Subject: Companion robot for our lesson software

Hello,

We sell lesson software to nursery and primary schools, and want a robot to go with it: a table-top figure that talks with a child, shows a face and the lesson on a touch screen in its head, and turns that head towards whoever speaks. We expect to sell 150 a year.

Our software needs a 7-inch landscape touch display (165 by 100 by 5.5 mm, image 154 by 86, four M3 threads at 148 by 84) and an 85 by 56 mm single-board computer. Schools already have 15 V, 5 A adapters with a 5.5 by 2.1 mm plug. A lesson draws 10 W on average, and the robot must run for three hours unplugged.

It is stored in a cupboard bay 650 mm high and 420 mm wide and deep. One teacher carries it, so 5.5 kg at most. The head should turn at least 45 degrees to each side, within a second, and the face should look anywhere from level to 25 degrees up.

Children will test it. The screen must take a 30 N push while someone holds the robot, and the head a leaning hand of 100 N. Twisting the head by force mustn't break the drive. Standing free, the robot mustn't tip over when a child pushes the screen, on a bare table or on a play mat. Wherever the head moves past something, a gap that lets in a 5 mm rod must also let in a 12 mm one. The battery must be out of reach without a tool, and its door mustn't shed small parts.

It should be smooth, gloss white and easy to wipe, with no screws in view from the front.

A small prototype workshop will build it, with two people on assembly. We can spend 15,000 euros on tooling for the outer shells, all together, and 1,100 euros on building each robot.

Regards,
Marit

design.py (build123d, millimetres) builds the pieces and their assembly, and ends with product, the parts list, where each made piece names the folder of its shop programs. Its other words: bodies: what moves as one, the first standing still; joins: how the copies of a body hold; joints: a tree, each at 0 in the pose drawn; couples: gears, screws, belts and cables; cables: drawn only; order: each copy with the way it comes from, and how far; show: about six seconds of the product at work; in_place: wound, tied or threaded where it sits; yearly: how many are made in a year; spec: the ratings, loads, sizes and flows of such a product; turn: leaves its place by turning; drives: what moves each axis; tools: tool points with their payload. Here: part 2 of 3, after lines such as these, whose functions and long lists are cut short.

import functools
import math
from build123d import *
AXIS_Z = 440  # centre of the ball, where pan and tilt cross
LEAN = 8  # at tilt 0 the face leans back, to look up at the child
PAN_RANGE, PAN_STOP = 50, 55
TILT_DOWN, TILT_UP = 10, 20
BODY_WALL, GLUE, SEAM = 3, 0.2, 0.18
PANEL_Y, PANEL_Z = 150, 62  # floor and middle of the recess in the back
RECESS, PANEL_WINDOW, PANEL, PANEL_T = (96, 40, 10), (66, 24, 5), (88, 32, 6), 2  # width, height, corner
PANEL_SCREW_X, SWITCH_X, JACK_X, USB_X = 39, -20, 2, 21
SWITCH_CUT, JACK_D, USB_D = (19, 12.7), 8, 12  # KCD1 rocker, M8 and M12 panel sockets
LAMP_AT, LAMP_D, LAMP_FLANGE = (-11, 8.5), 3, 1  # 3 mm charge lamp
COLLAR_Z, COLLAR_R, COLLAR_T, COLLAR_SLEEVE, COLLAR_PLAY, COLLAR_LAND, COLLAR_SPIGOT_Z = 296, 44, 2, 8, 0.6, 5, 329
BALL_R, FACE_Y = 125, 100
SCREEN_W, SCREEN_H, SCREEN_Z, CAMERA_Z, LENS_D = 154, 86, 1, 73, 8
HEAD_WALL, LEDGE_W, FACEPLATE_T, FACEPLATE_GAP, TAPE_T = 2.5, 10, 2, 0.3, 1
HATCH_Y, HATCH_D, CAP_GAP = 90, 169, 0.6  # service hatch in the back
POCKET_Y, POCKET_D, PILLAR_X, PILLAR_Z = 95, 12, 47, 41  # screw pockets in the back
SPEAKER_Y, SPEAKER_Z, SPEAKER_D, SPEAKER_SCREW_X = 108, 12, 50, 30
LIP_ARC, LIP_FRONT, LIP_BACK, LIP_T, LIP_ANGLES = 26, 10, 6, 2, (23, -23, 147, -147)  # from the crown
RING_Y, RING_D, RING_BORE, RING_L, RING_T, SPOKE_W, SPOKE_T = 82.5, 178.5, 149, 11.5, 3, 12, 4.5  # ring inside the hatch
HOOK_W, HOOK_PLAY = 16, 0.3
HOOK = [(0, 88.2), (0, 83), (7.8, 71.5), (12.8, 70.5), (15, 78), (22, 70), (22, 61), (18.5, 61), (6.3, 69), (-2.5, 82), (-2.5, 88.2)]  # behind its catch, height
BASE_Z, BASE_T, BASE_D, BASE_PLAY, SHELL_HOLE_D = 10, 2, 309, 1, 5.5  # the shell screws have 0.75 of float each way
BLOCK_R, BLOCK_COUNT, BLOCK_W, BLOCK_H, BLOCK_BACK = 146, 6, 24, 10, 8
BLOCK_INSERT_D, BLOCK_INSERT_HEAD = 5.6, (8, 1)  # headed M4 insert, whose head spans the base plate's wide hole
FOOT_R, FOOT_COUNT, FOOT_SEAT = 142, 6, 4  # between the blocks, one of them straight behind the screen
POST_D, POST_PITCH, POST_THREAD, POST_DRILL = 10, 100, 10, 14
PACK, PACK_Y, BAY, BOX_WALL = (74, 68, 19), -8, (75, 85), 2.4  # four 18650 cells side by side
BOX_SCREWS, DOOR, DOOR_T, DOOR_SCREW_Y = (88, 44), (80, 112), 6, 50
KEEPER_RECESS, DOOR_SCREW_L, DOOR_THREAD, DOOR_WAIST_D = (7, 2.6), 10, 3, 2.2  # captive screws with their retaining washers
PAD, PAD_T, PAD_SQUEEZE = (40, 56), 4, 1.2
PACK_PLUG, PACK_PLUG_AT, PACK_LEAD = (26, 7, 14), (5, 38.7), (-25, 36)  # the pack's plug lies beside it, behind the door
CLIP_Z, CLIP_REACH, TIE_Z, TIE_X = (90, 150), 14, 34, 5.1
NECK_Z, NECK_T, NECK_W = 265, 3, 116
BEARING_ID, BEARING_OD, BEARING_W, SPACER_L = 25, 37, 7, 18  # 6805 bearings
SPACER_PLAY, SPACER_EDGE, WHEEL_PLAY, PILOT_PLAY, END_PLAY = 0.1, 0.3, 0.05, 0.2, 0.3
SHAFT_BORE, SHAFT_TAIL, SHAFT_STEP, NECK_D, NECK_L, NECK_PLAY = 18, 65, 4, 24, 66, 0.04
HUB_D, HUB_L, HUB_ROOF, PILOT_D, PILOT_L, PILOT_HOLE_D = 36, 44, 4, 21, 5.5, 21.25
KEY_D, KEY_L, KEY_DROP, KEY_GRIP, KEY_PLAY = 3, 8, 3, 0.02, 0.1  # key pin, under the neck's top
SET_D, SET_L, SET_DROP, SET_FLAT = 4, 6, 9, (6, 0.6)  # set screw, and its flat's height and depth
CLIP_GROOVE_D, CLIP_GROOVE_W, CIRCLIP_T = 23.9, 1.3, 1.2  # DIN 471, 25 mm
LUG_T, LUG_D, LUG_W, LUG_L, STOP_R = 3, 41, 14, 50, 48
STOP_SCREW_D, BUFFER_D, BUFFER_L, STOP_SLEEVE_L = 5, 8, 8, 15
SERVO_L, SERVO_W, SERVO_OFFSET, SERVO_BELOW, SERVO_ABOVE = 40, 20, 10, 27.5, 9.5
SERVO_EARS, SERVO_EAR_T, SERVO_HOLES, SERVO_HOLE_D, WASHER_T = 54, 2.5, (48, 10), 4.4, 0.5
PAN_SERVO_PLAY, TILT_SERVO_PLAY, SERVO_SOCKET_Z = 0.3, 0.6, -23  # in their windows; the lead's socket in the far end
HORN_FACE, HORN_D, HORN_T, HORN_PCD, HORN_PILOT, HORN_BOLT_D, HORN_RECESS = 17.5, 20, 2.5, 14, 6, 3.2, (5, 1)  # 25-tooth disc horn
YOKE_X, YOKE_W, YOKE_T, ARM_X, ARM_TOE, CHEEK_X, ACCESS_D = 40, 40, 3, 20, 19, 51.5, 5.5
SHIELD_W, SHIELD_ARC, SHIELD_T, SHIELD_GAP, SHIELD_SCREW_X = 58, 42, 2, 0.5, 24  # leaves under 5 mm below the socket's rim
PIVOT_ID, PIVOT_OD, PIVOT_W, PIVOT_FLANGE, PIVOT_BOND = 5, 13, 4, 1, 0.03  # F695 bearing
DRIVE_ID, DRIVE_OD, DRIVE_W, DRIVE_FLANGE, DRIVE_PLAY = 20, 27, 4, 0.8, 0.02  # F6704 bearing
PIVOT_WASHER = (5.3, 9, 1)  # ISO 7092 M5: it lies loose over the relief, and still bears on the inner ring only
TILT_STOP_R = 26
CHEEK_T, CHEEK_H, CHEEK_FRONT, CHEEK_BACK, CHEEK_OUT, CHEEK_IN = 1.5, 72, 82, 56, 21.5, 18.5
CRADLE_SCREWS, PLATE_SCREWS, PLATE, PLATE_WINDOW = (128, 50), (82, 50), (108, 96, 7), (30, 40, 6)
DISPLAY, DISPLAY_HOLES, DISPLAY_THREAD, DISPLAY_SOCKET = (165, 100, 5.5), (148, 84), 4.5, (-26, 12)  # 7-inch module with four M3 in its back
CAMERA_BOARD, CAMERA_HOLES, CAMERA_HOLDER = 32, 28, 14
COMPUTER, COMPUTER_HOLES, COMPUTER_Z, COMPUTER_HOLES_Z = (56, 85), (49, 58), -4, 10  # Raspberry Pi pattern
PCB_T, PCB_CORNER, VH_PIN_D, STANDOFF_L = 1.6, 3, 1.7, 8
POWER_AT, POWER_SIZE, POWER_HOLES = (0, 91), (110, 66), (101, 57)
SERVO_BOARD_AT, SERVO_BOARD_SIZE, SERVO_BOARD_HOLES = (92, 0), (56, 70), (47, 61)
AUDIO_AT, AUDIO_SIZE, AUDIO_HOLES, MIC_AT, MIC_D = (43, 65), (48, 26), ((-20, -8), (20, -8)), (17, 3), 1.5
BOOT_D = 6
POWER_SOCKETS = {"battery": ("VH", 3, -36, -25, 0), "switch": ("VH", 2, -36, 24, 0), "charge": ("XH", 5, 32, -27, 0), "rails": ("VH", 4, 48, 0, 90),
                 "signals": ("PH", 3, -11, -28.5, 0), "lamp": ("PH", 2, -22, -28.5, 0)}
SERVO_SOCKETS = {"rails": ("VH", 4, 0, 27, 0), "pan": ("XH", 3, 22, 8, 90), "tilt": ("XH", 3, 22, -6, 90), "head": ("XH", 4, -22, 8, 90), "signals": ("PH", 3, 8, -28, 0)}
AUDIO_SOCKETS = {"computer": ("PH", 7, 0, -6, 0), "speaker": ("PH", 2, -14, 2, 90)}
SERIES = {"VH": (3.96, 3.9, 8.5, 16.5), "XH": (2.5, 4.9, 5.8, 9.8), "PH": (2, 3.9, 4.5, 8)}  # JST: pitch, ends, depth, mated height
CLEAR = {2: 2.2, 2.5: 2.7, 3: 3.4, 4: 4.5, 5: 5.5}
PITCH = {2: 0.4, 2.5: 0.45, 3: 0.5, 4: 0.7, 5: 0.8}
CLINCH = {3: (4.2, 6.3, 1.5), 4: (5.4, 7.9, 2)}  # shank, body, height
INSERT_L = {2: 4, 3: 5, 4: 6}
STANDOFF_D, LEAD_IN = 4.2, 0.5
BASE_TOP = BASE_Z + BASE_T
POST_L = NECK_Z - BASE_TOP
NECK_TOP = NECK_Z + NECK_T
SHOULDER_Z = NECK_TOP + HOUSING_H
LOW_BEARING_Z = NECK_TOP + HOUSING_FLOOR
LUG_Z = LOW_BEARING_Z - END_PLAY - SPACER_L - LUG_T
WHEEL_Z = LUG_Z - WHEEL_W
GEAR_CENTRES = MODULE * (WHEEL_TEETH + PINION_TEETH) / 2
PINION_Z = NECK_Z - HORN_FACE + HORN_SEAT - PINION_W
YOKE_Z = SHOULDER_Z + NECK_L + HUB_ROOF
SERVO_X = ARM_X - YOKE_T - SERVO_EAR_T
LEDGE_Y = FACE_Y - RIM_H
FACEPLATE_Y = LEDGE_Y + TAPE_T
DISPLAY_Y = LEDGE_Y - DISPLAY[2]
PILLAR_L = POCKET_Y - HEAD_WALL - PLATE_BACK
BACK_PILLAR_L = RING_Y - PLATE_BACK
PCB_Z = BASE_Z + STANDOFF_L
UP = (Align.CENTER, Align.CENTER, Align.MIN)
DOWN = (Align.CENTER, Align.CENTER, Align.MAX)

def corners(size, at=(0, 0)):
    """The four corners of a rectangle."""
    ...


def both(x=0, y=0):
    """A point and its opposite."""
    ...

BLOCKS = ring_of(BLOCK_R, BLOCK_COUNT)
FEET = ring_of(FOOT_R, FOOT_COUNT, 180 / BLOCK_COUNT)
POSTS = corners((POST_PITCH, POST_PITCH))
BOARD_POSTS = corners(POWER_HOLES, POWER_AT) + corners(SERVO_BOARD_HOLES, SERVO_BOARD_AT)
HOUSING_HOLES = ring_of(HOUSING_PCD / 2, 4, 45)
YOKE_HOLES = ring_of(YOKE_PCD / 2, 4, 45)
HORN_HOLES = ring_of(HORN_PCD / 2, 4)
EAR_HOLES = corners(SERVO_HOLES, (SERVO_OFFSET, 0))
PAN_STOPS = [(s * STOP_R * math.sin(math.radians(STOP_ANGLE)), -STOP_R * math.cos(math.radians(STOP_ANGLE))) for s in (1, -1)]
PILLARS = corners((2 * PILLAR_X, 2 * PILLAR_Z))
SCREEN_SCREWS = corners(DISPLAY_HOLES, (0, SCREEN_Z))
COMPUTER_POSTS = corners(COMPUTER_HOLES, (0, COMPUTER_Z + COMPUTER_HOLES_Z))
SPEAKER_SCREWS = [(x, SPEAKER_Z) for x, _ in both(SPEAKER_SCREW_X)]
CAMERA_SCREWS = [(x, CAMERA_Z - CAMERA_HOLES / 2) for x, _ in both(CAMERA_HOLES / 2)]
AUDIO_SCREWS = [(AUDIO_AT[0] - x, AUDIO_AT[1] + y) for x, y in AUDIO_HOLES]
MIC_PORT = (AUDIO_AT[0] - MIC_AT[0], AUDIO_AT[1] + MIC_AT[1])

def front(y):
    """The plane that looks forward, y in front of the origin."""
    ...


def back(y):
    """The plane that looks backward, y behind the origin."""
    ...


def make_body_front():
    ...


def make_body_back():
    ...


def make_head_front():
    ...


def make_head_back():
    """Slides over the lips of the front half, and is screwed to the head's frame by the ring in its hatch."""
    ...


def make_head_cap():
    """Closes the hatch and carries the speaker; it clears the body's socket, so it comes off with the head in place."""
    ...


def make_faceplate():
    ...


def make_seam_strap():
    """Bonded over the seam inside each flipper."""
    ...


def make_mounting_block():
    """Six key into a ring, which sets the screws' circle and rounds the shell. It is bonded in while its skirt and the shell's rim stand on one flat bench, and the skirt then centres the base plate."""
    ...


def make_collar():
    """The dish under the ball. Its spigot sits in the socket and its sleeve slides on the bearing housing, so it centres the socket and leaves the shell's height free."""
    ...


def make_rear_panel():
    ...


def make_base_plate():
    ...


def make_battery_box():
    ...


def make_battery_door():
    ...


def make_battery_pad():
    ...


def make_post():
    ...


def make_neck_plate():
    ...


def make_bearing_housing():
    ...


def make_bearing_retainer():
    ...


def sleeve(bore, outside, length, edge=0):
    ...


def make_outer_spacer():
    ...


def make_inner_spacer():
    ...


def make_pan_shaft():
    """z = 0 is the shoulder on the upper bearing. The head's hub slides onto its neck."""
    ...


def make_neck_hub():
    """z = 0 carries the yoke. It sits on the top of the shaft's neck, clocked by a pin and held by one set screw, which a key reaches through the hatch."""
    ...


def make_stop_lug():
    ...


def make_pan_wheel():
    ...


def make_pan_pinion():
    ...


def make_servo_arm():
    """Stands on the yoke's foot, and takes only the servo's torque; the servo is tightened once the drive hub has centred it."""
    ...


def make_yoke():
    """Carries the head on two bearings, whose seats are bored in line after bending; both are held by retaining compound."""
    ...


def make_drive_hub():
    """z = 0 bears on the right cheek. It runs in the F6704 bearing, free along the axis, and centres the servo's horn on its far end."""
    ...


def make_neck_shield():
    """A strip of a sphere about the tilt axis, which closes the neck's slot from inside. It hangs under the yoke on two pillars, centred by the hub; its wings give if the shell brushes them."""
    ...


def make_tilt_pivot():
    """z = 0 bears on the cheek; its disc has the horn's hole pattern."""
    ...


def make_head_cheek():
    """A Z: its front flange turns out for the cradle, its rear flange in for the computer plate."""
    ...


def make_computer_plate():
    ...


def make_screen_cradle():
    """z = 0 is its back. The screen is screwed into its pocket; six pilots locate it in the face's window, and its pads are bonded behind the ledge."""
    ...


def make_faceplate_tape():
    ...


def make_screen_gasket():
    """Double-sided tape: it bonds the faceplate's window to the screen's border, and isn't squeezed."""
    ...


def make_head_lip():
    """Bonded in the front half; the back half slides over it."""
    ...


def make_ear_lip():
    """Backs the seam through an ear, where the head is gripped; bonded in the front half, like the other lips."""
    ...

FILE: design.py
def make_hatch_ring():
    """Bonded in the back half, with a step in the hatch. Its four spokes are screwed to the head's frame, and its rim locates the cap."""
    outer = BALL_R - HEAD_WALL - GLUE
    with BuildPart() as part:
        with BuildSketch(back(RING_Y)):
            Circle(RING_D / 2)
            Circle(RING_BORE / 2, mode=Mode.SUBTRACT)
        extrude(amount=RING_L)
        Sphere(outer - RING_T, rotation=(90, 0, 0), mode=Mode.SUBTRACT)
        with BuildSketch(back(RING_Y)):
            with Locations(*corners((PLATE_SCREWS[0] + BALL_R / 2, PLATE_SCREWS[1]))):
                SlotCenterToCenter(BALL_R / 2, SPOKE_W)
            with Locations(*corners(PLATE_SCREWS)):
                Circle(CLEAR[3] / 2, mode=Mode.SUBTRACT)
            Circle(RING_D / 2, mode=Mode.INTERSECT)
        extrude(amount=SPOKE_T)
        Sphere(outer, rotation=(90, 0, 0), mode=Mode.INTERSECT)
        with BuildSketch(back(HATCH_Y)):
            Circle((HATCH_D - 2 * PILOT_PLAY) / 2)
            Circle(HATCH_D / 2 - RING_T, mode=Mode.SUBTRACT)
        extrude(amount=-2)
        Box(SHIELD_W + 10, 2 * BALL_R, BALL_R, align=DOWN, mode=Mode.SUBTRACT)  # the shield swings through here
    return part.part


def make_cap_hook():
    """Bonded in the top of the cap. It hooks behind the hatch ring, so the unscrewed cap hangs in place until its foot is swung out."""
    with BuildPart() as part:
        with BuildSketch(Plane.YZ):
            with Locations((RING_Y - HOOK_PLAY, 0)):
                Polygon(*HOOK, align=None)
        extrude(amount=HOOK_W / 2, both=True)
        Sphere(BALL_R - HEAD_WALL - GLUE, rotation=(0, 90, 0), mode=Mode.INTERSECT)
    return part.part


def make_speaker_mount():
    """z = 0 carries the speaker; the other end is bonded in the cap."""
    with BuildPart() as part:
        with BuildSketch():
            Circle(SPEAKER_D / 2 + 2)
            SlotCenterToCenter(2 * SPEAKER_SCREW_X, 8)
            Circle(SPEAKER_D / 2 - 2, mode=Mode.SUBTRACT)
        extrude(amount=BALL_R - SPEAKER_Y)
        with Locations((0, -SPEAKER_Z, -SPEAKER_Y)):
            Sphere(BALL_R - HEAD_WALL - GLUE, rotation=(90, 0, 0), mode=Mode.INTERSECT)
        with Locations(*both(SPEAKER_SCREW_X)):
            Cylinder(1.5, INSERT_L[2] + 1.5, align=UP, mode=Mode.SUBTRACT)
    return part.part


def bare_board(size, holes, d, sockets):
    """With its screw holes and the holes for the heavy sockets' pins."""
    with BuildPart() as part:
        with BuildSketch():
            RectangleRounded(*size, PCB_CORNER)
            with Locations(*holes):
                Circle(d / 2, mode=Mode.SUBTRACT)
            for series, ways, x, y, angle in sockets.values():
                if series == "VH":
                    with Locations(Pos(x, y) * Rot(0, 0, angle)), GridLocations(SERIES[series][0], 0, ways, 1):
                        Circle(VH_PIN_D / 2, mode=Mode.SUBTRACT)
        extrude(amount=PCB_T)
    return part.part


def make_power_board():
    return bare_board(POWER_SIZE, corners(POWER_HOLES), 3.2, POWER_SOCKETS)


def make_servo_board():
    return bare_board(SERVO_BOARD_SIZE, corners(SERVO_BOARD_HOLES), 3.2, SERVO_SOCKETS)


def make_audio_board():
    return bare_board(AUDIO_SIZE, AUDIO_HOLES, CLEAR[2], AUDIO_SOCKETS)


# ================================================================ bought units
def make_servo_case():
    with BuildPart() as part:
        with BuildSketch(Plane.XY.offset(-SERVO_BELOW)):
            with Locations((SERVO_OFFSET, 0)):
                RectangleRounded(SERVO_L, SERVO_W, 1.5)
        extrude(amount=SERVO_BELOW + SERVO_ABOVE)
        with BuildSketch():
            with Locations((SERVO_OFFSET, 0)):
                RectangleRounded(SERVO_EARS, SERVO_W - 2, 2)
            with Locations(*EAR_HOLES):
                Circle(SERVO_HOLE_D / 2, mode=Mode.SUBTRACT)
        extrude(amount=SERVO_EAR_T)
        Cylinder(6.5, SERVO_ABOVE + 2.5, align=UP)
        Cylinder(3, HORN_FACE, align=UP, mode=Mode.SUBTRACT)
        with Locations((SERVO_OFFSET + SERVO_L / 2, 0, SERVO_SOCKET_Z)):
            Box(2, 9, 4.5, mode=Mode.SUBTRACT)  # socket, with the lead's keyed plug in it
    return part.part


def make_servo_output():
    """The splined shaft with its disc horn."""
    with BuildPart() as part:
        Cylinder(2.97, HORN_FACE, align=UP)
        with Locations((0, 0, HORN_FACE)):
            Cylinder(4.5, HORN_FACE - SERVO_ABOVE - 2.55, align=DOWN)
            Cylinder(HORN_D / 2, HORN_T, align=DOWN)
            Cylinder(HORN_RECESS[0] / 2, HORN_RECESS[1], align=DOWN, mode=Mode.SUBTRACT)
            with Locations(*HORN_HOLES):
                Hole(1.5)
    return part.part


def outer_ring(inside, race, outside, width, flange=0):
    """A bearing's outer ring with its shields."""
    with BuildPart() as part:
        add(sleeve(race, outside, width))
        with Locations((0, 0, 0.3)):
            add(sleeve(inside + 0.06, race + 0.2, width - 0.6))
        if flange:
            add(sleeve(race, outside + 2 * flange, flange))
    return part.part


def make_circlip():
    with BuildPart() as part:
        with BuildSketch():
            with Locations((0.6, 0)):
                Circle(14.4)
            with Locations(*[(-14, y) for _, y in both(y=3.2)]):
                Circle(2.3)
                Circle(1, mode=Mode.SUBTRACT)
            Circle(CLIP_GROOVE_D / 2, mode=Mode.SUBTRACT)
            Rectangle(20, 2, align=(Align.MAX, Align.CENTER), mode=Mode.SUBTRACT)
        extrude(amount=CIRCLIP_T)
    return part.part


def make_foot():
    with BuildPart() as part:
        Cone(10.5, 12.5, BASE_Z, align=UP)
        Hole(CLEAR[4] / 2)
        Cylinder(4.5, BASE_Z - FOOT_SEAT, align=UP, mode=Mode.SUBTRACT)
    return part.part


def make_battery():
    """Four cells in shrink sleeve, with their protection board along one end."""
    w, l, h = PACK
    with BuildPart() as part:
        with BuildSketch(Plane.XZ):
            with Locations((0, h / 2)):
                RectangleRounded(w, h - 3, 7.9)
                with GridLocations((w - h) / 3, 0, 4, 1):
                    Circle(h / 2)
        extrude(amount=l / 2, both=True)
    return part.part


def make_pack_plug():
    """The pack's keyed plug in the battery lead's socket."""
    length, depth, height = PACK_PLUG
    with BuildPart() as part:
        with BuildSketch(Plane.YZ) as section:
            Rectangle(depth, height, align=(Align.CENTER, Align.MIN))
            chamfer(section.vertices().group_by(Axis.Y)[-1].sort_by(Axis.X)[0], 2)  # key
        extrude(amount=length / 2, both=True)
    return part.part


def make_touch_screen():
    with BuildPart() as part:
        Box(*DISPLAY, align=UP)
        Box(70, 44, 1.6, align=DOWN)  # driver board
        with Locations((0, 14, 0)):
            Box(22, 6, 4.5, align=DOWN)  # ribbon socket
        with Locations(DISPLAY_SOCKET):
            Box(6, 4.5, 8, align=DOWN)  # 5 V socket with its plug
        with Locations(*corners(DISPLAY_HOLES)):
            Cylinder(1.5, DISPLAY_THREAD, align=UP, mode=Mode.SUBTRACT)
    return part.part


def make_camera():
    """z = 0 is the front of its board."""
    reach = FACEPLATE_Y - CHEEK_FRONT
    with BuildPart() as part:
        with BuildSketch():
            RectangleRounded(CAMERA_BOARD, CAMERA_BOARD, 2)
            with Locations(*corners((CAMERA_HOLES, CAMERA_HOLES))):
                Circle(CLEAR[2] / 2, mode=Mode.SUBTRACT)
        extrude(amount=-PCB_T)
        Box(CAMERA_HOLDER, CAMERA_HOLDER, 8, align=UP)
        Cylinder(LENS_D / 2 + 0.6, reach - 0.3, align=UP)
        Cylinder(LENS_D / 2 - 0.8, reach + FACEPLATE_T - 0.4, align=UP)
        with Locations((0, 0, reach + FACEPLATE_T - 0.4)):
            Cone(1.5, 2.5, 0.8, align=DOWN, mode=Mode.SUBTRACT)
        with Locations((0, -6, -PCB_T)):
            Box(20, 6, 2.5, align=DOWN)  # ribbon socket
    return part.part


def make_computer():
    """With its heat sink, header, ribbon sockets and ports."""
    blocks = ((24.5, 10, 5, 51, 14), (0, 38.5, 22, 4, 5.5), (-16.5, -3, 22, 4, 5.5), (-25, 31, 7, 9, 8), (17.5, -33, 16, 21, 13.5), (-1, -35, 14, 17, 16), (-19, -35, 14, 17, 16), (4, 13, 15, 15, 3))
    with BuildPart() as part:
        with BuildSketch():
            RectangleRounded(*COMPUTER, 3)
            with Locations(*corners(COMPUTER_HOLES, (0, COMPUTER_HOLES_Z))):
                Circle(CLEAR[2.5] / 2, mode=Mode.SUBTRACT)
        extrude(amount=PCB_T)
        for x, y, *size in blocks:
            with Locations((x, y, PCB_T)):
                Box(*size, align=UP)
        with Locations((4, 13, PCB_T)):
            with GridLocations(3.5, 0, 5, 1):
                Box(1, 15, 10, align=UP)
    return part.part


def make_speaker():
    """z = 0 is its gasket; the magnet lies below."""
    r = SPEAKER_D / 2
    with BuildPart() as part:
        with BuildSketch(Plane.XZ):
            Polygon((0, -18), (14, -18), (14, -10), (r - 2, -PCB_T), (r, -PCB_T), (r, 0), (r - 3, 0), (7, -6), (0, -4), align=None)
        revolve(axis=Axis.Z)
        with BuildSketch():
            SlotCenterToCenter(2 * SPEAKER_SCREW_X, 8)
            Circle(r - 1, mode=Mode.SUBTRACT)
            with Locations(*both(SPEAKER_SCREW_X)):
                Circle(CLEAR[2] / 2, mode=Mode.SUBTRACT)
        extrude(amount=-PCB_T)
        with Locations((0, 17, -7)):
            Box(14, 6, 6)  # terminals
    return part.part


def make_main_switch():
    with BuildPart() as part:
        Box(21, 15, 2, align=UP)
        Box(SWITCH_CUT[0] - 0.2, SWITCH_CUT[1] - 0.2, 11, align=DOWN)
        with PolarLocations(0, 2):
            with Locations((SWITCH_CUT[0] / 2 - 1.3, 0, 0)):
                Box(1, SWITCH_CUT[1], 10, align=DOWN, mode=Mode.SUBTRACT)  # frees the snap arm
        with BuildSketch(Plane.XZ):
            with Locations((SWITCH_CUT[0] / 2, -PANEL_T)):
                Polygon((-0.2, 0), (-0.2, -3), (0.5, -0.4), (0.5, 0), align=None)
            mirror(about=Plane.YZ)
        extrude(amount=4, both=True)
        with GridLocations(7, 0, 2, 1):
            Box(0.8, 4.8, 17, align=DOWN)
        with BuildSketch(Plane.XZ):
            Polygon((-8.3, 2), (8.3, 2), (8.3, 5), (0, 3.4), (-8.3, 3), align=None)
        extrude(amount=5, both=True)
    return part.part


def make_charge_socket():
    with BuildPart() as part:
        Cylinder(5, 2, align=UP)
        Cylinder(JACK_D / 2, 8, align=DOWN)
        Cylinder(3.25, 13, align=DOWN)
        with Locations((0, 0, -7)):
            add(sleeve(2, 5.6, 9), mode=Mode.SUBTRACT)  # takes a 5.5 x 2.1 plug
    return part.part


def make_usb_socket():
    with BuildPart() as part:
        Cylinder(USB_D / 2 + 1.5, 2, align=UP)
        Cylinder(USB_D / 2, 14, align=DOWN)
        with BuildSketch(Plane.XY.offset(2)):
            SlotOverall(8.4, 2.6)  # USB-C
        extrude(amount=-6.5, mode=Mode.SUBTRACT)
    return part.part


def make_connector(series, ways):
    """A keyed socket with its plug in it."""
    pitch, ends, depth, height = SERIES[series]
    width = (ways - 1) * pitch + ends
    with BuildPart() as part:
        Box(width, depth, 0.7 * height, align=UP)
        Box(width - 1.6, depth - 1.6, height, align=UP)
        with Locations((0, 0.6 - depth / 2, 0)):
            Box(width / 3, 1.2, height, align=UP)  # key and latch
    return part.part


def make_lamp():
    with BuildPart() as part:
        Cylinder(LAMP_D / 2, 5.2, align=UP)
        fillet(part.edges().sort_by(Axis.Z)[-1], 1.35)
        Cylinder(1.9, LAMP_FLANGE, align=UP)
        Box(3, 0.5, 4, align=DOWN)
    return part.part


def make_cable_clip():
    with BuildPart() as part:
        with BuildSketch():
            Circle(POST_D / 2 + 1.5)
            with Locations((CLIP_REACH, 0)):
                Circle(CLIP_REACH - POST_D / 2)
                Circle(CLIP_REACH - POST_D / 2 - 1.5, mode=Mode.SUBTRACT)
            Circle(POST_D / 2, mode=Mode.SUBTRACT)
            Rectangle(POST_D, 6, align=(Align.MAX, Align.CENTER), mode=Mode.SUBTRACT)
        extrude(amount=8)
    return part.part


def make_cable_tie():
    """Through two holes of the computer plate, round the harness and the USB lead."""
    with BuildPart() as part:
        with BuildSketch(Plane.XZ):
            for grow, mode in ((1, Mode.ADD), (0, Mode.SUBTRACT)):
                with Locations((0, CHEEK_T + grow)):
                    RectangleRounded(2 * (TIE_X - 0.5 + grow), CHEEK_T + 5.2 + 2 * grow, 0.4 + grow, align=(Align.CENTER, Align.MAX), mode=mode)
        extrude(amount=1.25, both=True)
        with Locations((0, 0, -5.4)):
            Box(4.5, 4.5, 3.5, align=DOWN)
    return part.part


def make_pillar(length):
    with BuildPart() as part:
        with BuildSketch():
            RegularPolygon(2.75, 6, major_radius=False)
        extrude(amount=length)
        Cylinder(1.5, 5, align=DOWN)
        with Locations((0, 0, length)):
            Hole(1.5, 8)
    return part.part


# ================================================================ standard parts
HEADS = {("ISO4762", 3): (5.5, 3, 5, 2.5), ("ISO7380", 2.5): (4.7, 1.4, 2.4, 1.5), ("ISO7380", 3): (5.7, 1.65, 3, 2), ("ISO7380", 4): (7.6, 2.2, 3.8, 2.5), ("ISO7380", 5): (9.5, 2.75, 4.8, 3), ("ISO7045", 2): (4, 1.6, 2.4, 0)}  # across, high, top, key


@functools.cache
def make_screw(standard, d, length):
    across, high, top, key = HEADS[standard, d]
    side = high - 0.3 if standard == "ISO4762" else 0.3 * high
    with BuildPart() as part:
        with BuildSketch(Plane.XZ):
            Polygon((0, -length), (0.38 * d, -length), (d / 2, 0.12 * d - length), (d / 2, 0), (across / 2, 0), (across / 2, side), (top / 2, high), (0, high), align=None)
        revolve(axis=Axis.Z)
        with BuildSketch(Plane.XY.offset(high)):
            if key:
                RegularPolygon(key / 2, 6, major_radius=False)
            else:
                Rectangle(2, 0.5)
                Rectangle(0.5, 2)
        extrude(amount=-0.6 * high, mode=Mode.SUBTRACT)
    return part.part


def make_door_screw():
    """Threaded only at its tip; the retaining washer hugs its waist, and can't pass the thread."""
    with BuildPart() as part:
        add(make_screw("ISO7380", 3, DOOR_SCREW_L))
        with BuildSketch():
            Circle(2)
            Circle(DOOR_WAIST_D / 2, mode=Mode.SUBTRACT)
        extrude(amount=DOOR_THREAD - DOOR_SCREW_L, mode=Mode.SUBTRACT)
    return part.part


def make_set_screw():
    with BuildPart() as part:
        Cylinder(SET_D / 2, SET_L, align=DOWN)
        chamfer(part.edges().sort_by(Axis.Z)[0], 0.1 * SET_D)
        with BuildSketch():
            RegularPolygon(SET_D / 4, 6, major_radius=False)
        extrude(amount=-SET_D / 2, mode=Mode.SUBTRACT)
    return part.part


def make_key_pin():
    with BuildPart() as part:
        Cylinder(KEY_D / 2, KEY_L, align=UP)
        chamfer(part.edges().filter_by(GeomType.CIRCLE), 0.3)
    return part.part


def make_nut(d, flats, height, collar=0):
    with BuildPart() as part:
        with BuildSketch():
            RegularPolygon(flats / 2, 6, major_radius=False)
        extrude(amount=height)
        if collar:
            Cylinder(0.47 * flats, height + collar, align=UP)
        Hole(d / 2)
    return part.part


@functools.cache
def make_press_nut(d):
    shank, across, high = CLINCH[d]
    with BuildPart() as part:
        Cylinder(across / 2, high, align=UP)
        Cylinder(shank / 2, 0.9, align=DOWN)
        Hole(d / 2)
    return part.part


@functools.cache
def make_insert(d):
    with BuildPart() as part:
        Cylinder((d + 1) / 2, INSERT_L[d], align=DOWN)
        Hole(d / 2)
    return part.part


@functools.cache
def make_block_insert():
    """The base plate is clamped on its head, so the screw doesn't draw it out of the block."""
    with BuildPart() as part:
        Cylinder(BLOCK_INSERT_D / 2, INSERT_L[4], align=DOWN)
        Cylinder(BLOCK_INSERT_HEAD[0] / 2, BLOCK_INSERT_HEAD[1], align=DOWN)
        Hole(2)
    return part.part


# ================================================================ places
FLIP = Rot(180, 0, 0)
HEAD = Pos(0, 0, AXIS_Z) * Rot(-LEAN, 0, 0)
RIGHT = Location(Plane.YZ)
LEFT = Location(Plane(origin=(0, 0, 0), x_dir=(0, 1, 0), z_dir=(-1, 0, 0)))
ON_AXIS = Pos(0, 0, AXIS_Z)
REAR = Pos(0, 0, PANEL_Z) * Location(back(PANEL_Y))
PAN_SERVO = Pos(0, GEAR_CENTRES, NECK_Z) * FLIP
TILT_SERVO = ON_AXIS * RIGHT * Pos(0, 0, SERVO_X) * Rot(0, 0, -90)
TILT_BEARING = ON_AXIS * RIGHT * Pos(0, 0, -YOKE_X - PIVOT_FLANGE)
DRIVE_BEARING = ON_AXIS * LEFT * Pos(0, 0, -YOKE_X - DRIVE_FLANGE)
TILT_STOP, HARD_STOP = (Pos(0, 0, AXIS_Z - TILT_STOP_R) * side for side in (LEFT, RIGHT))
NECK_END = Pos(0, 0, SHOULDER_Z + NECK_L)
CHEEKS = [HEAD * side * Pos(0, 0, CHEEK_X) for side in (RIGHT, LEFT)]
CRADLE = HEAD * Location(front(CHEEK_FRONT))
PLATE_ON = HEAD * Location(back(CHEEK_BACK))
COMPUTER_ON = PLATE_ON * Pos(0, COMPUTER_Z, STANDOFF_L)
SPEAKER_ON = HEAD * Location(back(SPEAKER_Y))
POWER_ON = Pos(*POWER_AT, PCB_Z)
SERVO_BOARD_ON = Pos(*SERVO_BOARD_AT, PCB_Z)
AUDIO_ON = CRADLE * Pos(*AUDIO_AT) * Rot(0, 180, 0)
BEARING_ZS = (LOW_BEARING_Z, SHOULDER_Z - BEARING_W)


def at(points, z=0, on=Location(), turn=Location()):
    """A place at each point of a pattern, z above the plane of on."""
    return [on * Pos(x, y, z) * turn for x, y in points]


def socket(board, series, ways, x, y, angle):
    return board * Pos(x, y, PCB_T) * Rot(0, 0, angle)


def plugged(board, *sizes):
    return socket(board, *sizes) * make_connector(*sizes[:2])


if __name__ == "__main__":
    strap, block, lip, post, foot, clip = make_seam_strap(), make_mounting_block(), make_head_lip(), make_post(), make_foot(), make_cable_clip()
    spacer, cheek, pillar, servo_case, servo_output = make_inner_spacer(), make_head_cheek(), make_pillar(PILLAR_L), make_servo_case(), make_servo_output()
    ear_lip, back_pillar, door_screw, keeper = make_ear_lip(), make_pillar(BACK_PILLAR_L), make_door_screw(), sleeve(DOOR_WAIST_D - 0.1, KEEPER_RECESS[0] - 1, WASHER_T)
    pan_inner, pan_outer = sleeve(BEARING_ID, 28.8, BEARING_W), outer_ring(28.8, 33.4, BEARING_OD, BEARING_W)
    standoff, computer_standoff = sleeve(3, STANDOFF_D, STANDOFF_L), sleeve(2.5, STANDOFF_D, STANDOFF_L)
    buffer, panel_nut, lock_nut, washer = sleeve(STOP_SCREW_D, BUFFER_D, BUFFER_L), make_nut(3, 5.5, 2.4, 1.6), make_nut(5, 8, 4.7, 1.5), sleeve(3.2, 7, WASHER_T)
    button, cap, pan_head = (functools.partial(make_screw, s) for s in ("ISO7380", "ISO4762", "ISO7045"))
    assembly = Compound(children=[
        Location() * make_body_front(),  # Body front-1
        Location() * make_body_back(),  # Body back-1
        *[Rot(0, 0, a) * strap for a in (0, 180)],  # Seam strap
        *[Rot(0, 0, 360 * k / BLOCK_COUNT) * Pos(0, 0, BASE_TOP) * block for k in range(BLOCK_COUNT)],  # Mounting block
        *[p * make_block_insert() for p in at(BLOCKS, BASE_TOP, turn=FLIP)],  # Block insert
        *[p * button(4, 8) for p in at(BLOCKS, BASE_Z, turn=FLIP)],  # Shell screw
        Pos(0, 0, COLLAR_Z) * make_collar(),  # Collar-1
        REAR * make_rear_panel(),  # Rear panel-1
        REAR * Pos(-SWITCH_X, 0, PANEL_T) * make_main_switch(),  # Main switch-1
        REAR * Pos(-JACK_X, 0, PANEL_T) * make_charge_socket(),  # Charge socket-1
        REAR * Pos(-JACK_X, 0) * FLIP * make_nut(JACK_D, 13, 4),  # Charge socket nut-1
        REAR * Pos(-USB_X, 0, PANEL_T) * make_usb_socket(),  # USB socket-1
        REAR * Pos(-USB_X, 0) * FLIP * make_nut(USB_D, 15, 3),  # USB socket nut-1
        REAR * Pos(*LAMP_AT, -LAMP_FLANGE) * make_lamp(),  # Charge lamp-1
        *[p * button(3, 10) for p in at(both(PANEL_SCREW_X), PANEL_T, REAR)],  # Panel screw
        *[p * panel_nut for p in at(both(PANEL_SCREW_X), -BODY_WALL, REAR, FLIP)],  # Panel nut
        Pos(0, 0, BASE_Z) * make_base_plate(),  # Base plate-1
        *[p * foot for p in at(FEET[3:])],  # Foot
        *[p * foot for p in at(FEET[:3])],  # Glide
        *[p * make_press_nut(4) for p in at(FEET, BASE_TOP)],  # Foot nut
        *[p * button(4, 8) for p in at(FEET, BASE_Z - FOOT_SEAT, turn=FLIP)],  # Foot screw
        Pos(0, 0, BASE_TOP) * make_battery_box(),  # Battery box-1
        *[p * make_insert(3) for p in at(corners(BOX_SCREWS), BASE_TOP, turn=FLIP)],  # Box insert
        *[p * button(3, 8) for p in at(corners(BOX_SCREWS), BASE_Z, turn=FLIP)],  # Box screw
        Pos(0, PACK_Y, BASE_TOP + PACK[2] - PAD_SQUEEZE) * make_battery_pad(),  # Battery pad-1
        Pos(0, PACK_Y, BASE_TOP) * make_battery(),  # Battery-1
        Pos(*PACK_PLUG_AT, BASE_TOP) * make_pack_plug(),  # Pack plug-1
        Pos(0, 0, BASE_Z - DOOR_T) * make_battery_door(),  # Battery door-1
        *[p * make_press_nut(3) for p in at(both(y=DOOR_SCREW_Y), BASE_TOP)],  # Door nut
        *[p * door_screw for p in at(both(y=DOOR_SCREW_Y), BASE_Z - DOOR_T, turn=FLIP)],  # Door screw
        *[p * keeper for p in at(both(y=DOOR_SCREW_Y), BASE_Z - KEEPER_RECESS[1])],  # Retaining washer
        *[p * standoff for p in at(BOARD_POSTS, BASE_Z)],  # Board standoff
        POWER_ON * make_power_board(),  # Power board-1
        SERVO_BOARD_ON * make_servo_board(),  # Servo board-1
        *[p * button(3, 6) for p in at(BOARD_POSTS, PCB_Z + PCB_T)],  # Board screw
        plugged(POWER_ON, *POWER_SOCKETS["battery"]),  # Battery connector-1
        plugged(POWER_ON, *POWER_SOCKETS["switch"]),  # Switch connector-1
        plugged(POWER_ON, *POWER_SOCKETS["charge"]),  # Charge connector-1
        plugged(POWER_ON, *POWER_SOCKETS["rails"]),  # Rail connector-1
        plugged(POWER_ON, *POWER_SOCKETS["signals"]),  # Signal connector-1
        plugged(POWER_ON, *POWER_SOCKETS["lamp"]),  # Lamp connector-1
        plugged(SERVO_BOARD_ON, *SERVO_SOCKETS["signals"]),  # Signal connector-2
        plugged(SERVO_BOARD_ON, *SERVO_SOCKETS["rails"]),  # Rail connector-2
        plugged(SERVO_BOARD_ON, *SERVO_SOCKETS["pan"]),  # Drive connector-1
        plugged(SERVO_BOARD_ON, *SERVO_SOCKETS["tilt"]),  # Drive connector-2
        plugged(SERVO_BOARD_ON, *SERVO_SOCKETS["head"]),  # Harness connector-1
        *[p * post for p in at(POSTS, BASE_TOP)],  # Post
        *[p * button(4, 10) for p in at(POSTS, BASE_Z, turn=FLIP) + at(POSTS, NECK_TOP)],  # Post screw
        *[Pos(*POSTS[0], z) * clip for z in CLIP_Z],  # Cable clip
        Pos(0, 0, NECK_Z) * make_neck_plate(),  # Neck plate-1
        Pos(0, 0, NECK_TOP) * make_bearing_housing(),  # Bearing housing-1
        *[Pos(0, 0, z) * pan_outer for z in BEARING_ZS],  # Pan bearing outer ring
        *[Pos(0, 0, z) * pan_inner for z in BEARING_ZS],  # Pan bearing inner ring
        Pos(0, 0, LOW_BEARING_Z + BEARING_W) * make_outer_spacer(),  # Outer spacer-1
        *[Pos(0, 0, z) * spacer for z in (LOW_BEARING_Z + BEARING_W, LUG_Z + LUG_T)],  # Inner spacer
        Pos(0, 0, SHOULDER_Z) * make_bearing_retainer(),  # Bearing retainer-1
        *[p * cap(3, 40) for p in at(HOUSING_HOLES, SHOULDER_Z + NECK_T)],  # Housing screw
        Pos(0, 0, SHOULDER_Z) * make_pan_shaft(),  # Pan shaft-1
        Pos(0, 0, LUG_Z) * Rot(0, 0, -90) * make_stop_lug(),  # Stop lug-1
        Pos(0, 0, WHEEL_Z) * Rot(0, 0, 90) * make_pan_wheel(),  # Pan wheel-1
        Pos(0, 0, WHEEL_Z - CIRCLIP_T) * make_circlip(),  # Circlip-1
        *[p * servo_case for p in (PAN_SERVO, TILT_SERVO)],  # Servo case
        *[p * servo_output for p in (PAN_SERVO, HEAD * RIGHT * Pos(0, 0, SERVO_X))],  # Servo output
        *[p * washer for p in at(EAR_HOLES, SERVO_EAR_T, PAN_SERVO) + at(EAR_HOLES, 0, TILT_SERVO, FLIP)],  # Servo washer
        *[p * cap(3, 6) for p in at(EAR_HOLES, SERVO_EAR_T + WASHER_T, PAN_SERVO) + at(EAR_HOLES, -WASHER_T, TILT_SERVO, FLIP)],  # Servo screw
        Pos(0, GEAR_CENTRES, PINION_Z) * make_pan_pinion(),  # Pan pinion-1
        *[p * button(3, 12) for p in at(HORN_HOLES, PINION_Z, Pos(0, GEAR_CENTRES), FLIP)],  # Pinion screw
        *[p * button(STOP_SCREW_D, 25) for p in at(PAN_STOPS, NECK_TOP) + [TILT_STOP * Pos(0, 0, YOKE_X - YOKE_T) * FLIP, HARD_STOP * Pos(0, 0, YOKE_X + STOP_SLEEVE_L)]],  # Stop screw
        *[p * lock_nut for p in at(PAN_STOPS, NECK_Z, turn=FLIP) + [TILT_STOP * Pos(0, 0, YOKE_X), HARD_STOP * Pos(0, 0, YOKE_X - YOKE_T) * FLIP]],  # Stop nut
        *[p * buffer for p in at(PAN_STOPS, LUG_Z + (LUG_T - BUFFER_L) / 2) + [TILT_STOP * Pos(0, 0, CHEEK_X + (CHEEK_T - BUFFER_L) / 2)]],  # Stop buffer
        HARD_STOP * Pos(0, 0, YOKE_X) * sleeve(5.3, BUFFER_D, STOP_SLEEVE_L),  # Stop sleeve-1
        Pos(0, 0, YOKE_Z) * make_neck_hub(),  # Neck hub-1
        NECK_END * Pos(0, 0, -KEY_DROP) * Location(front(SHAFT_BORE / 2 + 0.5)) * make_key_pin(),  # Key pin-1

        NECK_END * Pos(0, 0, -SET_DROP) * Location(back(NECK_D / 2 - SET_FLAT[1] + SET_L)) * make_set_screw(),  # Hub screw-1
        Pos(0, 0, YOKE_Z) * make_yoke(),  # Yoke-1
        Pos(0, 0, YOKE_Z + YOKE_T) * make_servo_arm(),  # Servo arm-1
        *[p * cap(3, 12) for p in at(YOKE_HOLES, YOKE_Z + 2 * YOKE_T)],  # Yoke screw
        ON_AXIS * make_neck_shield(),  # Neck shield-1
        *[p * make_insert(3) for p in at(both(SHIELD_SCREW_X), YOKE_Z - PILLAR_L)],  # Shield insert
        *[p * button(3, 8) for p in at(both(SHIELD_SCREW_X), YOKE_Z + YOKE_T)],  # Shield screw
        TILT_BEARING * outer_ring(7.6, 11.2, PIVOT_OD, PIVOT_W, PIVOT_FLANGE),  # Tilt bearing outer ring-1
        TILT_BEARING * sleeve(PIVOT_ID, 7.6, PIVOT_W),  # Tilt bearing inner ring-1
        HEAD * RIGHT * Pos(0, 0, -CHEEK_X) * make_tilt_pivot(),  # Tilt pivot-1
        TILT_BEARING * Pos(0, 0, PIVOT_W) * sleeve(*PIVOT_WASHER),  # Pivot washer-1
        TILT_BEARING * Pos(0, 0, PIVOT_W + PIVOT_WASHER[2]) * lock_nut,  # Pivot nut-1
        DRIVE_BEARING * outer_ring(22.3, 25.2, DRIVE_OD, DRIVE_W, DRIVE_FLANGE),  # Drive bearing outer ring-1
        DRIVE_BEARING * sleeve(DRIVE_ID, 22.3, DRIVE_W),  # Drive bearing inner ring-1
        CHEEKS[0] * FLIP * make_drive_hub(),  # Drive hub-1
        *[p * cheek for p in CHEEKS],  # Head cheek
        *[p * button(3, 25) for p in at(HORN_HOLES, CHEEK_T, CHEEKS[0])],  # Horn screw
        *[p * button(3, 5) for p in at(HORN_HOLES, CHEEK_T, CHEEKS[1])],  # Cheek screw
        *[p * make_press_nut(3) for p in at(corners(PLATE_SCREWS), -CHEEK_T, PLATE_ON, FLIP)],  # Cheek nut
        HEAD * make_head_front(),  # Head front-1
        *[HEAD * Rot(0, a, 0) * lip for a in LIP_ANGLES],  # Head lip
        *[HEAD * Rot(0, 0, a) * ear_lip for a in (0, 180)],  # Ear lip
        CRADLE * make_screen_cradle(),  # Screen cradle-1
        *[p * make_insert(3) for p in at(corners(CRADLE_SCREWS), 0, CRADLE, FLIP)],  # Cradle insert
        *[p * button(3, 6) for p in at(corners(CRADLE_SCREWS), -CHEEK_T, CRADLE, FLIP)],  # Cradle screw
        HEAD * Location(front(DISPLAY_Y)) * Pos(0, SCREEN_Z) * make_touch_screen(),  # Touch screen-1
        *[p * button(3, 12) for p in at(SCREEN_SCREWS, 0, CRADLE, FLIP)],  # Screen screw
        HEAD * Location(front(LEDGE_Y)) * Pos(0, SCREEN_Z) * make_screen_gasket(),  # Screen gasket-1
        HEAD * Location(front(LEDGE_Y)) * make_faceplate_tape(),  # Faceplate tape-1
        HEAD * Location(front(FACEPLATE_Y)) * make_faceplate(),  # Faceplate-1
        CRADLE * Pos(0, CAMERA_Z) * make_camera(),  # Camera-1
        CRADLE * Pos(*MIC_PORT) * sleeve(2, BOOT_D, FACEPLATE_Y - CHEEK_FRONT),  # Microphone boot-1
        AUDIO_ON * make_audio_board(),  # Audio board-1
        plugged(AUDIO_ON, *AUDIO_SOCKETS["computer"]),  # Audio connector-1
        plugged(AUDIO_ON, *AUDIO_SOCKETS["speaker"]),  # Sound connector-1
        *[p * make_insert(2) for p in at(CAMERA_SCREWS + AUDIO_SCREWS, 0, CRADLE, FLIP) + at(SPEAKER_SCREWS, 0, SPEAKER_ON, FLIP)],  # Small insert
        *[p * pan_head(2, 5) for p in at(CAMERA_SCREWS + AUDIO_SCREWS, -PCB_T, CRADLE, FLIP) + at(SPEAKER_SCREWS, -PCB_T, SPEAKER_ON, FLIP)],  # Small screw
        PLATE_ON * make_computer_plate(),  # Computer plate-1
        *[p * back_pillar for p in at(corners(PLATE_SCREWS), CHEEK_T, PLATE_ON)],  # Back pillar
        *[p * computer_standoff for p in at(COMPUTER_POSTS, 0, PLATE_ON)],  # Board spacer
        COMPUTER_ON * make_computer(),  # Computer-1
        *[p * button(2.5, 6) for p in at(COMPUTER_POSTS, STANDOFF_L + PCB_T, PLATE_ON)],  # Spacer screw
        *[p * make_press_nut(3) for p in at(PILLARS, 0, PLATE_ON, FLIP)],  # Pillar nut
        *[p * pillar for p in at(PILLARS, CHEEK_T, PLATE_ON) + at(both(SHIELD_SCREW_X), YOKE_Z - PILLAR_L)],  # Pillar
        PLATE_ON * Pos(0, TIE_Z) * make_cable_tie(),  # Cable tie-1
        HEAD * make_head_back(),  # Head back-1
        HEAD * make_hatch_ring(),  # Hatch ring-1
        *[p * button(3, 10) for p in at(corners(PLATE_SCREWS), SPOKE_T, HEAD * Location(back(RING_Y)))],  # Back screw
        HEAD * make_head_cap(),  # Head cap-1
        HEAD * make_cap_hook(),  # Cap hook-1
        SPEAKER_ON * Pos(0, SPEAKER_Z) * make_speaker_mount(),  # Speaker mount-1
        SPEAKER_ON * Pos(0, SPEAKER_Z) * make_speaker(),  # Speaker-1
        *[p * button(3, 8) for p in at(PILLARS, 0, HEAD * Location(back(POCKET_Y)))],  # Head screw
    ])


# ================================================================ the product
X, Y, Z, NX, NY, NZ = (1, 0, 0), (0, 1, 0), (0, 0, 1), (-1, 0, 0), (0, -1, 0), (0, 0, -1)
AFT = (0, math.cos(math.radians(LEAN)), -math.sin(math.radians(LEAN)))
FORE = tuple(-v for v in AFT)
WHITE, BLACK, GREY = "white paint", "black plastic", "dark grey plastic"


def copies(name, last, first=1):
    return [f"{name}-{k}" for k in range(first, last + 1)]


def made(name, material, finish):
    return {name: {"folder": name.lower().replace(" ", "_"), "material": material, "finish": finish}}


def unit(bought, material, finish, grams, **more):
    return {"bought": bought, "material": material, "finish": finish, "grams": grams, **more}


def thread(male, d, pitch, z0, z1, at=(0, 0)):
    return {"male": male, "d": d, "pitch": pitch, "from": [*at, z0], "to": [*at, z1]}


def put(names, way, travel):
    return {"put": [names] if isinstance(names, str) else names, "from": way, "travel": travel}


def group(name, first, *steps):
    return {"group": name, "steps": [{"put": [first]}, *steps]}


def joined(names, to, how):
    return [[name, to, how] for name in names]


def via(body, point, way, on=Location()):
    """A point of a cable and its direction there, both given on a piece's place."""
    spot = (on * Pos(*point)).position
    return [body, list(spot), list(((on * Pos(Vector(point) + Vector(way))).position - spot).normalized())]


def plug(body, board, sizes, way, offset=0):
    """A cable's end on top of its plug."""
    return via(body, (offset, 0, SERIES[sizes[0]][3]), way, socket(board, *sizes))


def up_post(dx, dy):
    """Through both clips on the rear right post."""
    return [via("frame", (POSTS[0][0] + CLIP_REACH + dx, POSTS[0][1] + dy, z), Z) for z in (CLIP_Z[0] - 4, CLIP_Z[1] + 12)]


def up_shaft(dx, dy):
    """Up the post, over and down into a slack loop, then up the pan shaft's bore."""
    x, y, z = POSTS[0][0] + CLIP_REACH, POSTS[0][1], CLIP_Z[1] + 12
    loop = (((x - dx, y / 2, z + y / 2 - dy), NY), ((x - dx, dy, z), NZ), ((x / 2, dy, z - x / 2 + dx), NX), ((dx, dy, z), Z))
    return [*up_post(-dx, -dy), *[via("frame", *point) for point in loop], via("neck", (dx, dy, SHOULDER_Z - SHAFT_TAIL), Z), via("neck", (dx, dy, YOKE_Z + PILOT_L), Z)]


def over_plate(x, d, socket_at):
    """Up the computer plate through the tie, and over its edge into a socket of the computer."""
    y, end = CHEEK_BACK - d / 2, HEAD.inverse() * COMPUTER_ON * Pos(*socket_at)
    span = Vector(end.position.X - x, end.position.Y - y)
    top = Vector(x, y, PLATE[1] / 2 + span.length / 2) + span / 2
    return [via("head", (x, y, z), Z, HEAD) for z in (TIE_Z - 6, PLATE[1] / 2)] + [via("head", tuple(top), tuple(span), HEAD), via("head", socket_at, NY, COMPUTER_ON)]


def cable(d, colour, *through):
    return {"d": d, "finish": f"{colour} rubber", "through": list(through)}


SERVO = "standard metal-gear clutch servo 6 V, 180 degrees, 1.05 N m and 2.3 A at stall, overload clutch of 1.3 N m ahead of its potentiometer, plug-in lead, 25T disc horn"
# The screws of both joints and of the head's frame carry a locking patch, which a standard's name doesn't say
STANDARD = {
    "Shell screw": "ISO7380 M4x8", "Foot screw": "ISO7380 M4x8", "Post screw": "ISO7380 M4x10", "Stop screw": "ISO7380 M5x25", "Stop nut": "ISO7040 M5", "Servo washer": "ISO7089 M3",
    "Cheek screw": "ISO7380 M3x5", "Board screw": "ISO7380 M3x6", "Cradle screw": "ISO7380 M3x6", "Screen screw": "ISO7380 M3x12", "Horn screw": "ISO7380 M3x25", "Back screw": "ISO7380 M3x10",
    "Hub screw": "ISO4026 M4x6", "Key pin": "ISO2338 3x8", "Charge lamp": "LED 3",
    "Box screw": "ISO7380 M3x8", "Shield screw": "ISO7380 M3x8", "Head screw": "ISO7380 M3x8", "Panel screw": "ISO7380 M3x10", "Pinion screw": "ISO7380 M3x12",
    "Servo screw": "ISO4762 M3x6", "Yoke screw": "ISO4762 M3x12", "Housing screw": "ISO4762 M3x40", "Spacer screw": "ISO7380 M2.5x6", "Small screw": "ISO7045 M2x5",
    "Box insert": "INSERT M3x5", "Shield insert": "INSERT M3x5", "Cradle insert": "INSERT M3x5", "Small insert": "INSERT M2x4",
    "Foot nut": "CLINCH M4", "Door nut": "CLINCH M3", "Cheek nut": "CLINCH M3", "Pillar nut": "CLINCH M3", "Panel nut": "ISO10511 M3", "Pivot nut": "ISO7040 M5",
    "Board standoff": "STANDOFF M3x8", "Board spacer": "STANDOFF M2.5x8", "Charge socket nut": "ISO4035 M8x1",
    "Pan bearing inner ring": "BEARING 6805", "Pan bearing outer ring": "BEARING 6805",
}
pieces = {
    **made("Body front", "ABS", WHITE), **made("Body back", "ABS", WHITE), **made("Head front", "ABS", WHITE), **made("Head back", "ABS", WHITE), **made("Head cap", "ABS", WHITE),
    **made("Seam strap", "ABS", "white plastic"), **made("Mounting block", "ABS", "white plastic"), **made("Collar", "ABS", "white plastic"), **made("Head lip", "ABS", "white plastic"),
    **made("Ear lip", "PETG", "white plastic"), **made("Hatch ring", "PETG", "white plastic"), **made("Cap hook", "ABS", "white plastic"),
    **made("Neck shield", "PETG", WHITE), **made("Speaker mount", "ABS", BLACK), **made("Screen cradle", "PETG", BLACK), **made("Rear panel", "ABS", GREY),
    **made("Battery box", "ABS", GREY), **made("Battery door", "ABS", GREY), **made("Battery pad", "foam", "black foam"),
    **made("Faceplate", "acrylic", "#0b0d12 plastic"), **made("Faceplate tape", "foam", "black foam"), **made("Screen gasket", "foam", "black foam"),
    **made("Base plate", "galvanised steel DX51D", "zinc steel"), **made("Stop lug", "stainless steel 304", "stainless steel"), **made("Tilt pivot", "stainless steel 303", "stainless steel"),
    **made("Neck plate", "aluminium 5052-H32", "aluminium"), **made("Bearing retainer", "aluminium 5052-H32", "aluminium"),
    **made("Servo arm", "aluminium 5052-H32", "aluminium"), **made("Yoke", "aluminium 5052-H32", "aluminium"),
    **made("Neck hub", "aluminium 6061-T6", "aluminium"), **made("Drive hub", "aluminium 6061-T6", "aluminium"),
    **made("Head cheek", "aluminium 5052-H32", "aluminium"), **made("Computer plate", "aluminium 5052-H32", "aluminium"),
    **made("Post", "aluminium 6061-T6", "aluminium"), **made("Bearing housing", "aluminium 6061-T6", "aluminium"), **made("Pan shaft", "aluminium 6061-T6", "aluminium"),
    **made("Outer spacer", "aluminium 6061-T6", "aluminium"), **made("Inner spacer", "aluminium 6061-T6", "aluminium"),
    **made("Pan wheel", "acetal (POM)", "white plastic"), **made("Pan pinion", "acetal (POM)", "white plastic"),
    **made("Power board", "FR4", "green plastic"), **made("Servo board", "FR4", "green plastic"), **made("Audio board", "FR4", "green plastic"),
    **{name: {"bought": size} for name, size in STANDARD.items()},
    "Servo case": unit(SERVO, "PA6", BLACK, 52),
    "Servo output": unit(SERVO, "aluminium", "aluminium", 6, threads=[thread(False, 3, PITCH[3], HORN_FACE, HORN_FACE - HORN_T, p) for p in HORN_HOLES]),
    "Tilt bearing inner ring": unit("flanged ball bearing F695ZZ, 5 x 13 x 4", "steel", "steel", 0.7),
    "Tilt bearing outer ring": unit("flanged ball bearing F695ZZ, 5 x 13 x 4", "steel", "steel", 2),
    "Drive bearing inner ring": unit("flanged ball bearing F6704ZZ, 20 x 27 x 4", "steel", "steel", 2),
    "Drive bearing outer ring": unit("flanged ball bearing F6704ZZ, 20 x 27 x 4", "steel", "steel", 4),
    "Pivot washer": unit("small plain washer ISO 7092 M5, 5.3 x 9 x 1", "steel", "zinc steel", 0.3),
    "Stop sleeve": unit("round spacer for M5, 8 x 15", "steel", "zinc steel", 3),
    "Block insert": unit("headed heat-set insert M4 x 6, knurled, for a 5.6 hole, head 8 x 1", "brass", "brass", 0.8, threads=[thread(False, 4, PITCH[4], 0, -INSERT_L[4])]),
    "Door screw": unit(f"captive button-head screw M3 x {DOOR_SCREW_L}", "stainless steel", "stainless steel", 0.5, threads=[thread(True, 3, PITCH[3], DOOR_THREAD - DOOR_SCREW_L, -DOOR_SCREW_L)]),
    "Retaining washer": unit("nylon push-on retaining washer for M3, 6 x 0.5", "PA6", "white plastic", 0.1, flexible=True),
    "Circlip": unit("circlip DIN 471 25 x 1.2", "spring steel", "blackened steel", 2, flexible=True),
    "Stop buffer": unit("rubber buffer sleeve for M5, 8 x 8", "rubber", "black rubber", 0.3),  # its 4.5 bore is drawn stretched over the thread
    "Foot": unit("screw-on silicone foot 25 x 10", "silicone", "grey rubber", 4),  # the screw clamps through its moulded-in steel bush
    # A push on the screen lifts the weight off the silicone feet onto the three glides behind: at a friction of 0.25 the robot slides at 13 N, and it would tip at 18 N
    "Glide": unit("screw-on polyethylene glide 25 x 10", "HDPE", "grey plastic", 4),
    "Cable clip": unit("snap-on cable clip for 10 mm rod", "PA6", BLACK, 1, flexible=True),
    "Cable tie": unit("cable tie 2.5 mm", "PA6", BLACK, 0.2, flexible=True),
    "Pack plug": unit("keyed in-line plug and socket, 3-way, 15 A", "PA6", "yellow plastic", 4),
    **{name: unit(f"hexagon spacer M3 x {length:g}, male and female", "brass", "brass", length / 5, threads=[thread(True, 3, PITCH[3], 0, -5), thread(False, 3, PITCH[3], length, length - 8)])
       for name, length in (("Pillar", PILLAR_L), ("Back pillar", BACK_PILLAR_L))},
    "Battery": unit("lithium-ion battery pack 2S2P 18650, 7.4 V 5.2 Ah, 10 A, with protection board and thermistor", "PVC", "#2a62c8 plastic", 195),
    "Main switch": unit("snap-in rocker switch KCD1, 10 A", "PA6", BLACK, 4),
    "Charge socket": {"bought": "JACK 5.5x2.1"},
    "USB socket": unit("USB-C panel socket M12 with data-only lead, VBUS not connected", "PA6", BLACK, 8, threads=[thread(True, USB_D, 1, 0, -14)]),
    "USB socket nut": unit("panel nut M12 x 1", "PA6", BLACK, 1, threads=[thread(False, USB_D, 1, 0, 3)]),
    "Touch screen": unit("7-inch capacitive touch display 1024 x 600, DSI, 5 V 2.5 W", "glass", "#17283a plastic", 150,
                         threads=[thread(False, 3, PITCH[3], 0, DISPLAY_THREAD, p) for p in corners(DISPLAY_HOLES)]),
    "Camera": unit("camera module 2 megapixel, 32 x 32, CSI, 3.3 V 0.5 W", "FR4", "#1c2028 plastic", 8),
    "Computer": unit("single-board computer 85 x 56, 2 GB, with radio and heat sink, 5 V 4 W", "FR4", "#1f7a45 plastic", 55),
    "Speaker": unit("speaker 50 mm, 4 ohm 3 W, with dust cloth", "steel", "blackened steel", 45),
    "Microphone boot": unit("silicone sound tube 2 x 6 x 16", "silicone", "black rubber", 0.5),  # drawn as it is squeezed, to 15.5 between board and faceplate
    **{name: unit(f"JST {series} keyed connector, {ways}-way, socket and plug", "PA6", "white plastic", 0.4 * ways) for name, (series, ways, *_) in {
        "Battery connector": POWER_SOCKETS["battery"], "Switch connector": POWER_SOCKETS["switch"], "Charge connector": POWER_SOCKETS["charge"], "Rail connector": POWER_SOCKETS["rails"],
        "Signal connector": POWER_SOCKETS["signals"], "Lamp connector": POWER_SOCKETS["lamp"],
        "Drive connector": SERVO_SOCKETS["pan"], "Harness connector": SERVO_SOCKETS["head"], "Audio connector": AUDIO_SOCKETS["computer"], "Sound connector": AUDIO_SOCKETS["speaker"]}.items()},
}
pieces["Post"]["threads"] = [thread(False, 4, PITCH[4], 0, POST_THREAD), thread(False, 4, PITCH[4], POST_L, POST_L - POST_THREAD)]

POWER_PLUGS = ["Battery connector-1", "Switch connector-1", "Charge connector-1", "Rail connector-1", "Signal connector-1", "Lamp connector-1"]
SERVO_PLUGS = ["Rail connector-2", "Drive connector-1", "Drive connector-2", "Harness connector-1", "Signal connector-2"]
AUDIO_PLUGS = ["Audio connector-1", "Sound connector-1"]
TILT_RINGS = ["Tilt bearing outer ring-1", "Tilt bearing inner ring-1"]
DRIVE_RINGS = ["Drive bearing outer ring-1", "Drive bearing inner ring-1"]
CAP_TOP = list((HEAD * Pos(0, HATCH_Y + CAP_GAP, math.sqrt(BALL_R ** 2 - (HATCH_Y + CAP_GAP) ** 2))).position)

product = {
    "name": "Children's educational companion robot",
    "yearly": 150,
    "pieces": pieces,
    "bodies": {
        "frame": ["Base plate-1"],
        "pinion": ["Servo output-1", "Pan pinion-1", *copies("Pinion screw", 4)],
        "neck": ["Pan shaft-1", *copies("Pan bearing inner ring", 2), *copies("Inner spacer", 2), "Stop lug-1", "Pan wheel-1", "Circlip-1", "Servo arm-1", "Yoke-1", *copies("Yoke screw", 4),
                 "Neck hub-1", "Key pin-1", "Hub screw-1", *copies("Pillar", 6, 5),
                 "Neck shield-1", *copies("Shield insert", 2), *copies("Shield screw", 2), "Servo case-2", *copies("Servo screw", 8, 5), *copies("Servo washer", 8, 5),
                 "Tilt bearing outer ring-1", "Drive bearing outer ring-1", *copies("Stop screw", 4, 3), *copies("Stop nut", 4, 3), "Stop buffer-3", "Stop sleeve-1"],
        "head": ["Head front-1", "Head back-1", "Head cap-1", "Cable tie-1", *copies("Head lip", 4), *copies("Head screw", 4), "Faceplate-1", "Faceplate tape-1", "Screen gasket-1", "Touch screen-1", "Camera-1",
                 *copies("Ear lip", 2), "Hatch ring-1", "Cap hook-1", *copies("Back screw", 4), *copies("Screen screw", 4), "Drive hub-1", "Drive bearing inner ring-1", *copies("Horn screw", 4),
                 "Screen cradle-1", *copies("Cradle insert", 4), *copies("Cradle screw", 4), *copies("Small insert", 6), *copies("Small screw", 6), "Audio board-1", *AUDIO_PLUGS, "Microphone boot-1",
                 "Servo output-2", "Tilt bearing inner ring-1", "Tilt pivot-1", "Pivot washer-1", "Pivot nut-1", *copies("Head cheek", 2), *copies("Cheek screw", 4), *copies("Cheek nut", 4),
                 "Computer plate-1", *copies("Back pillar", 4), "Computer-1", *copies("Board spacer", 4), *copies("Spacer screw", 4), *copies("Pillar", 4), *copies("Pillar nut", 4), "Speaker mount-1", "Speaker-1"],
    },
    # A connector is drawn as one piece; only its socket is soldered, and its plug pulls out
    "joins": [
        *joined(["Body back-1", "Collar-1", *copies("Seam strap", 2), "Mounting block-1", *copies("Mounting block", 6, 4)], "Body front-1", "glue"),
        *joined(["Collar-1", *copies("Seam strap", 2), *copies("Mounting block", 4)], "Body back-1", "glue"),
        *[[f"Block insert-{k}", f"Mounting block-{k}", "press"] for k in range(1, BLOCK_COUNT + 1)],
        *[[f"Mounting block-{k}", f"Mounting block-{k % BLOCK_COUNT + 1}", "glue"] for k in range(1, BLOCK_COUNT + 1)],
        ["Main switch-1", "Rear panel-1", "snap"], ["Charge lamp-1", "Rear panel-1", "glue"], *[[f"Retaining washer-{k}", f"Door screw-{k}", "press"] for k in (1, 2)],
        *joined([*copies("Foot nut", FOOT_COUNT), *copies("Door nut", 2), *copies("Board standoff", 8)], "Base plate-1", "press"),
        *joined(copies("Box insert", 4), "Battery box-1", "press"), ["Battery pad-1", "Battery box-1", "glue"],
        *joined(POWER_PLUGS, "Power board-1", "solder"), *joined(SERVO_PLUGS, "Servo board-1", "solder"), *joined(AUDIO_PLUGS, "Audio board-1", "solder"),
        *joined(copies("Cable clip", 2), "Post-1", "clamp"),
        *joined(["Tilt bearing outer ring-1", "Drive bearing outer ring-1"], "Yoke-1", "glue"), ["Key pin-1", "Neck hub-1", "press"],
        *[[f"Stop buffer-{k}", f"Stop screw-{k}", "press"] for k in (1, 2, 3)],
        ["Circlip-1", "Pan shaft-1", "snap"], ["Cable tie-1", "Computer plate-1", "tie"],
        *joined(copies("Shield insert", 2), "Neck shield-1", "press"),
        *joined(["Cheek nut-2", "Cheek nut-3"], "Head cheek-1", "press"), *joined(["Cheek nut-1", "Cheek nut-4"], "Head cheek-2", "press"),
        *joined([*copies("Head lip", 4), *copies("Ear lip", 2), "Screen cradle-1", "Faceplate tape-1"], "Head front-1", "glue"), *joined(["Faceplate tape-1", "Screen gasket-1"], "Faceplate-1", "glue"),
        ["Screen gasket-1", "Touch screen-1", "glue"],
        *joined([*copies("Cradle insert", 4), *copies("Small insert", 4)], "Screen cradle-1", "press"),
        *joined([*copies("Board spacer", 4), *copies("Pillar nut", 4)], "Computer plate-1", "press"),
        ["Hatch ring-1", "Head back-1", "glue"], *joined(["Speaker mount-1", "Cap hook-1"], "Head cap-1", "glue"), *joined(copies("Small insert", 6, 5), "Speaker mount-1", "press"),
    ],
    "joints": [
        {"name": "pan", "type": "hinge", "on": "frame", "moves": "neck", "at": [0, 0, SHOULDER_Z], "axis": Z, "range": [-PAN_RANGE, PAN_RANGE]},
        {"name": "pan servo", "type": "hinge", "on": "frame", "moves": "pinion", "at": [0, GEAR_CENTRES, NECK_Z], "axis": Z},
        {"name": "tilt", "type": "hinge", "on": "neck", "moves": "head", "at": [0, 0, AXIS_Z], "axis": NX, "range": [-TILT_DOWN, TILT_UP]},
    ],
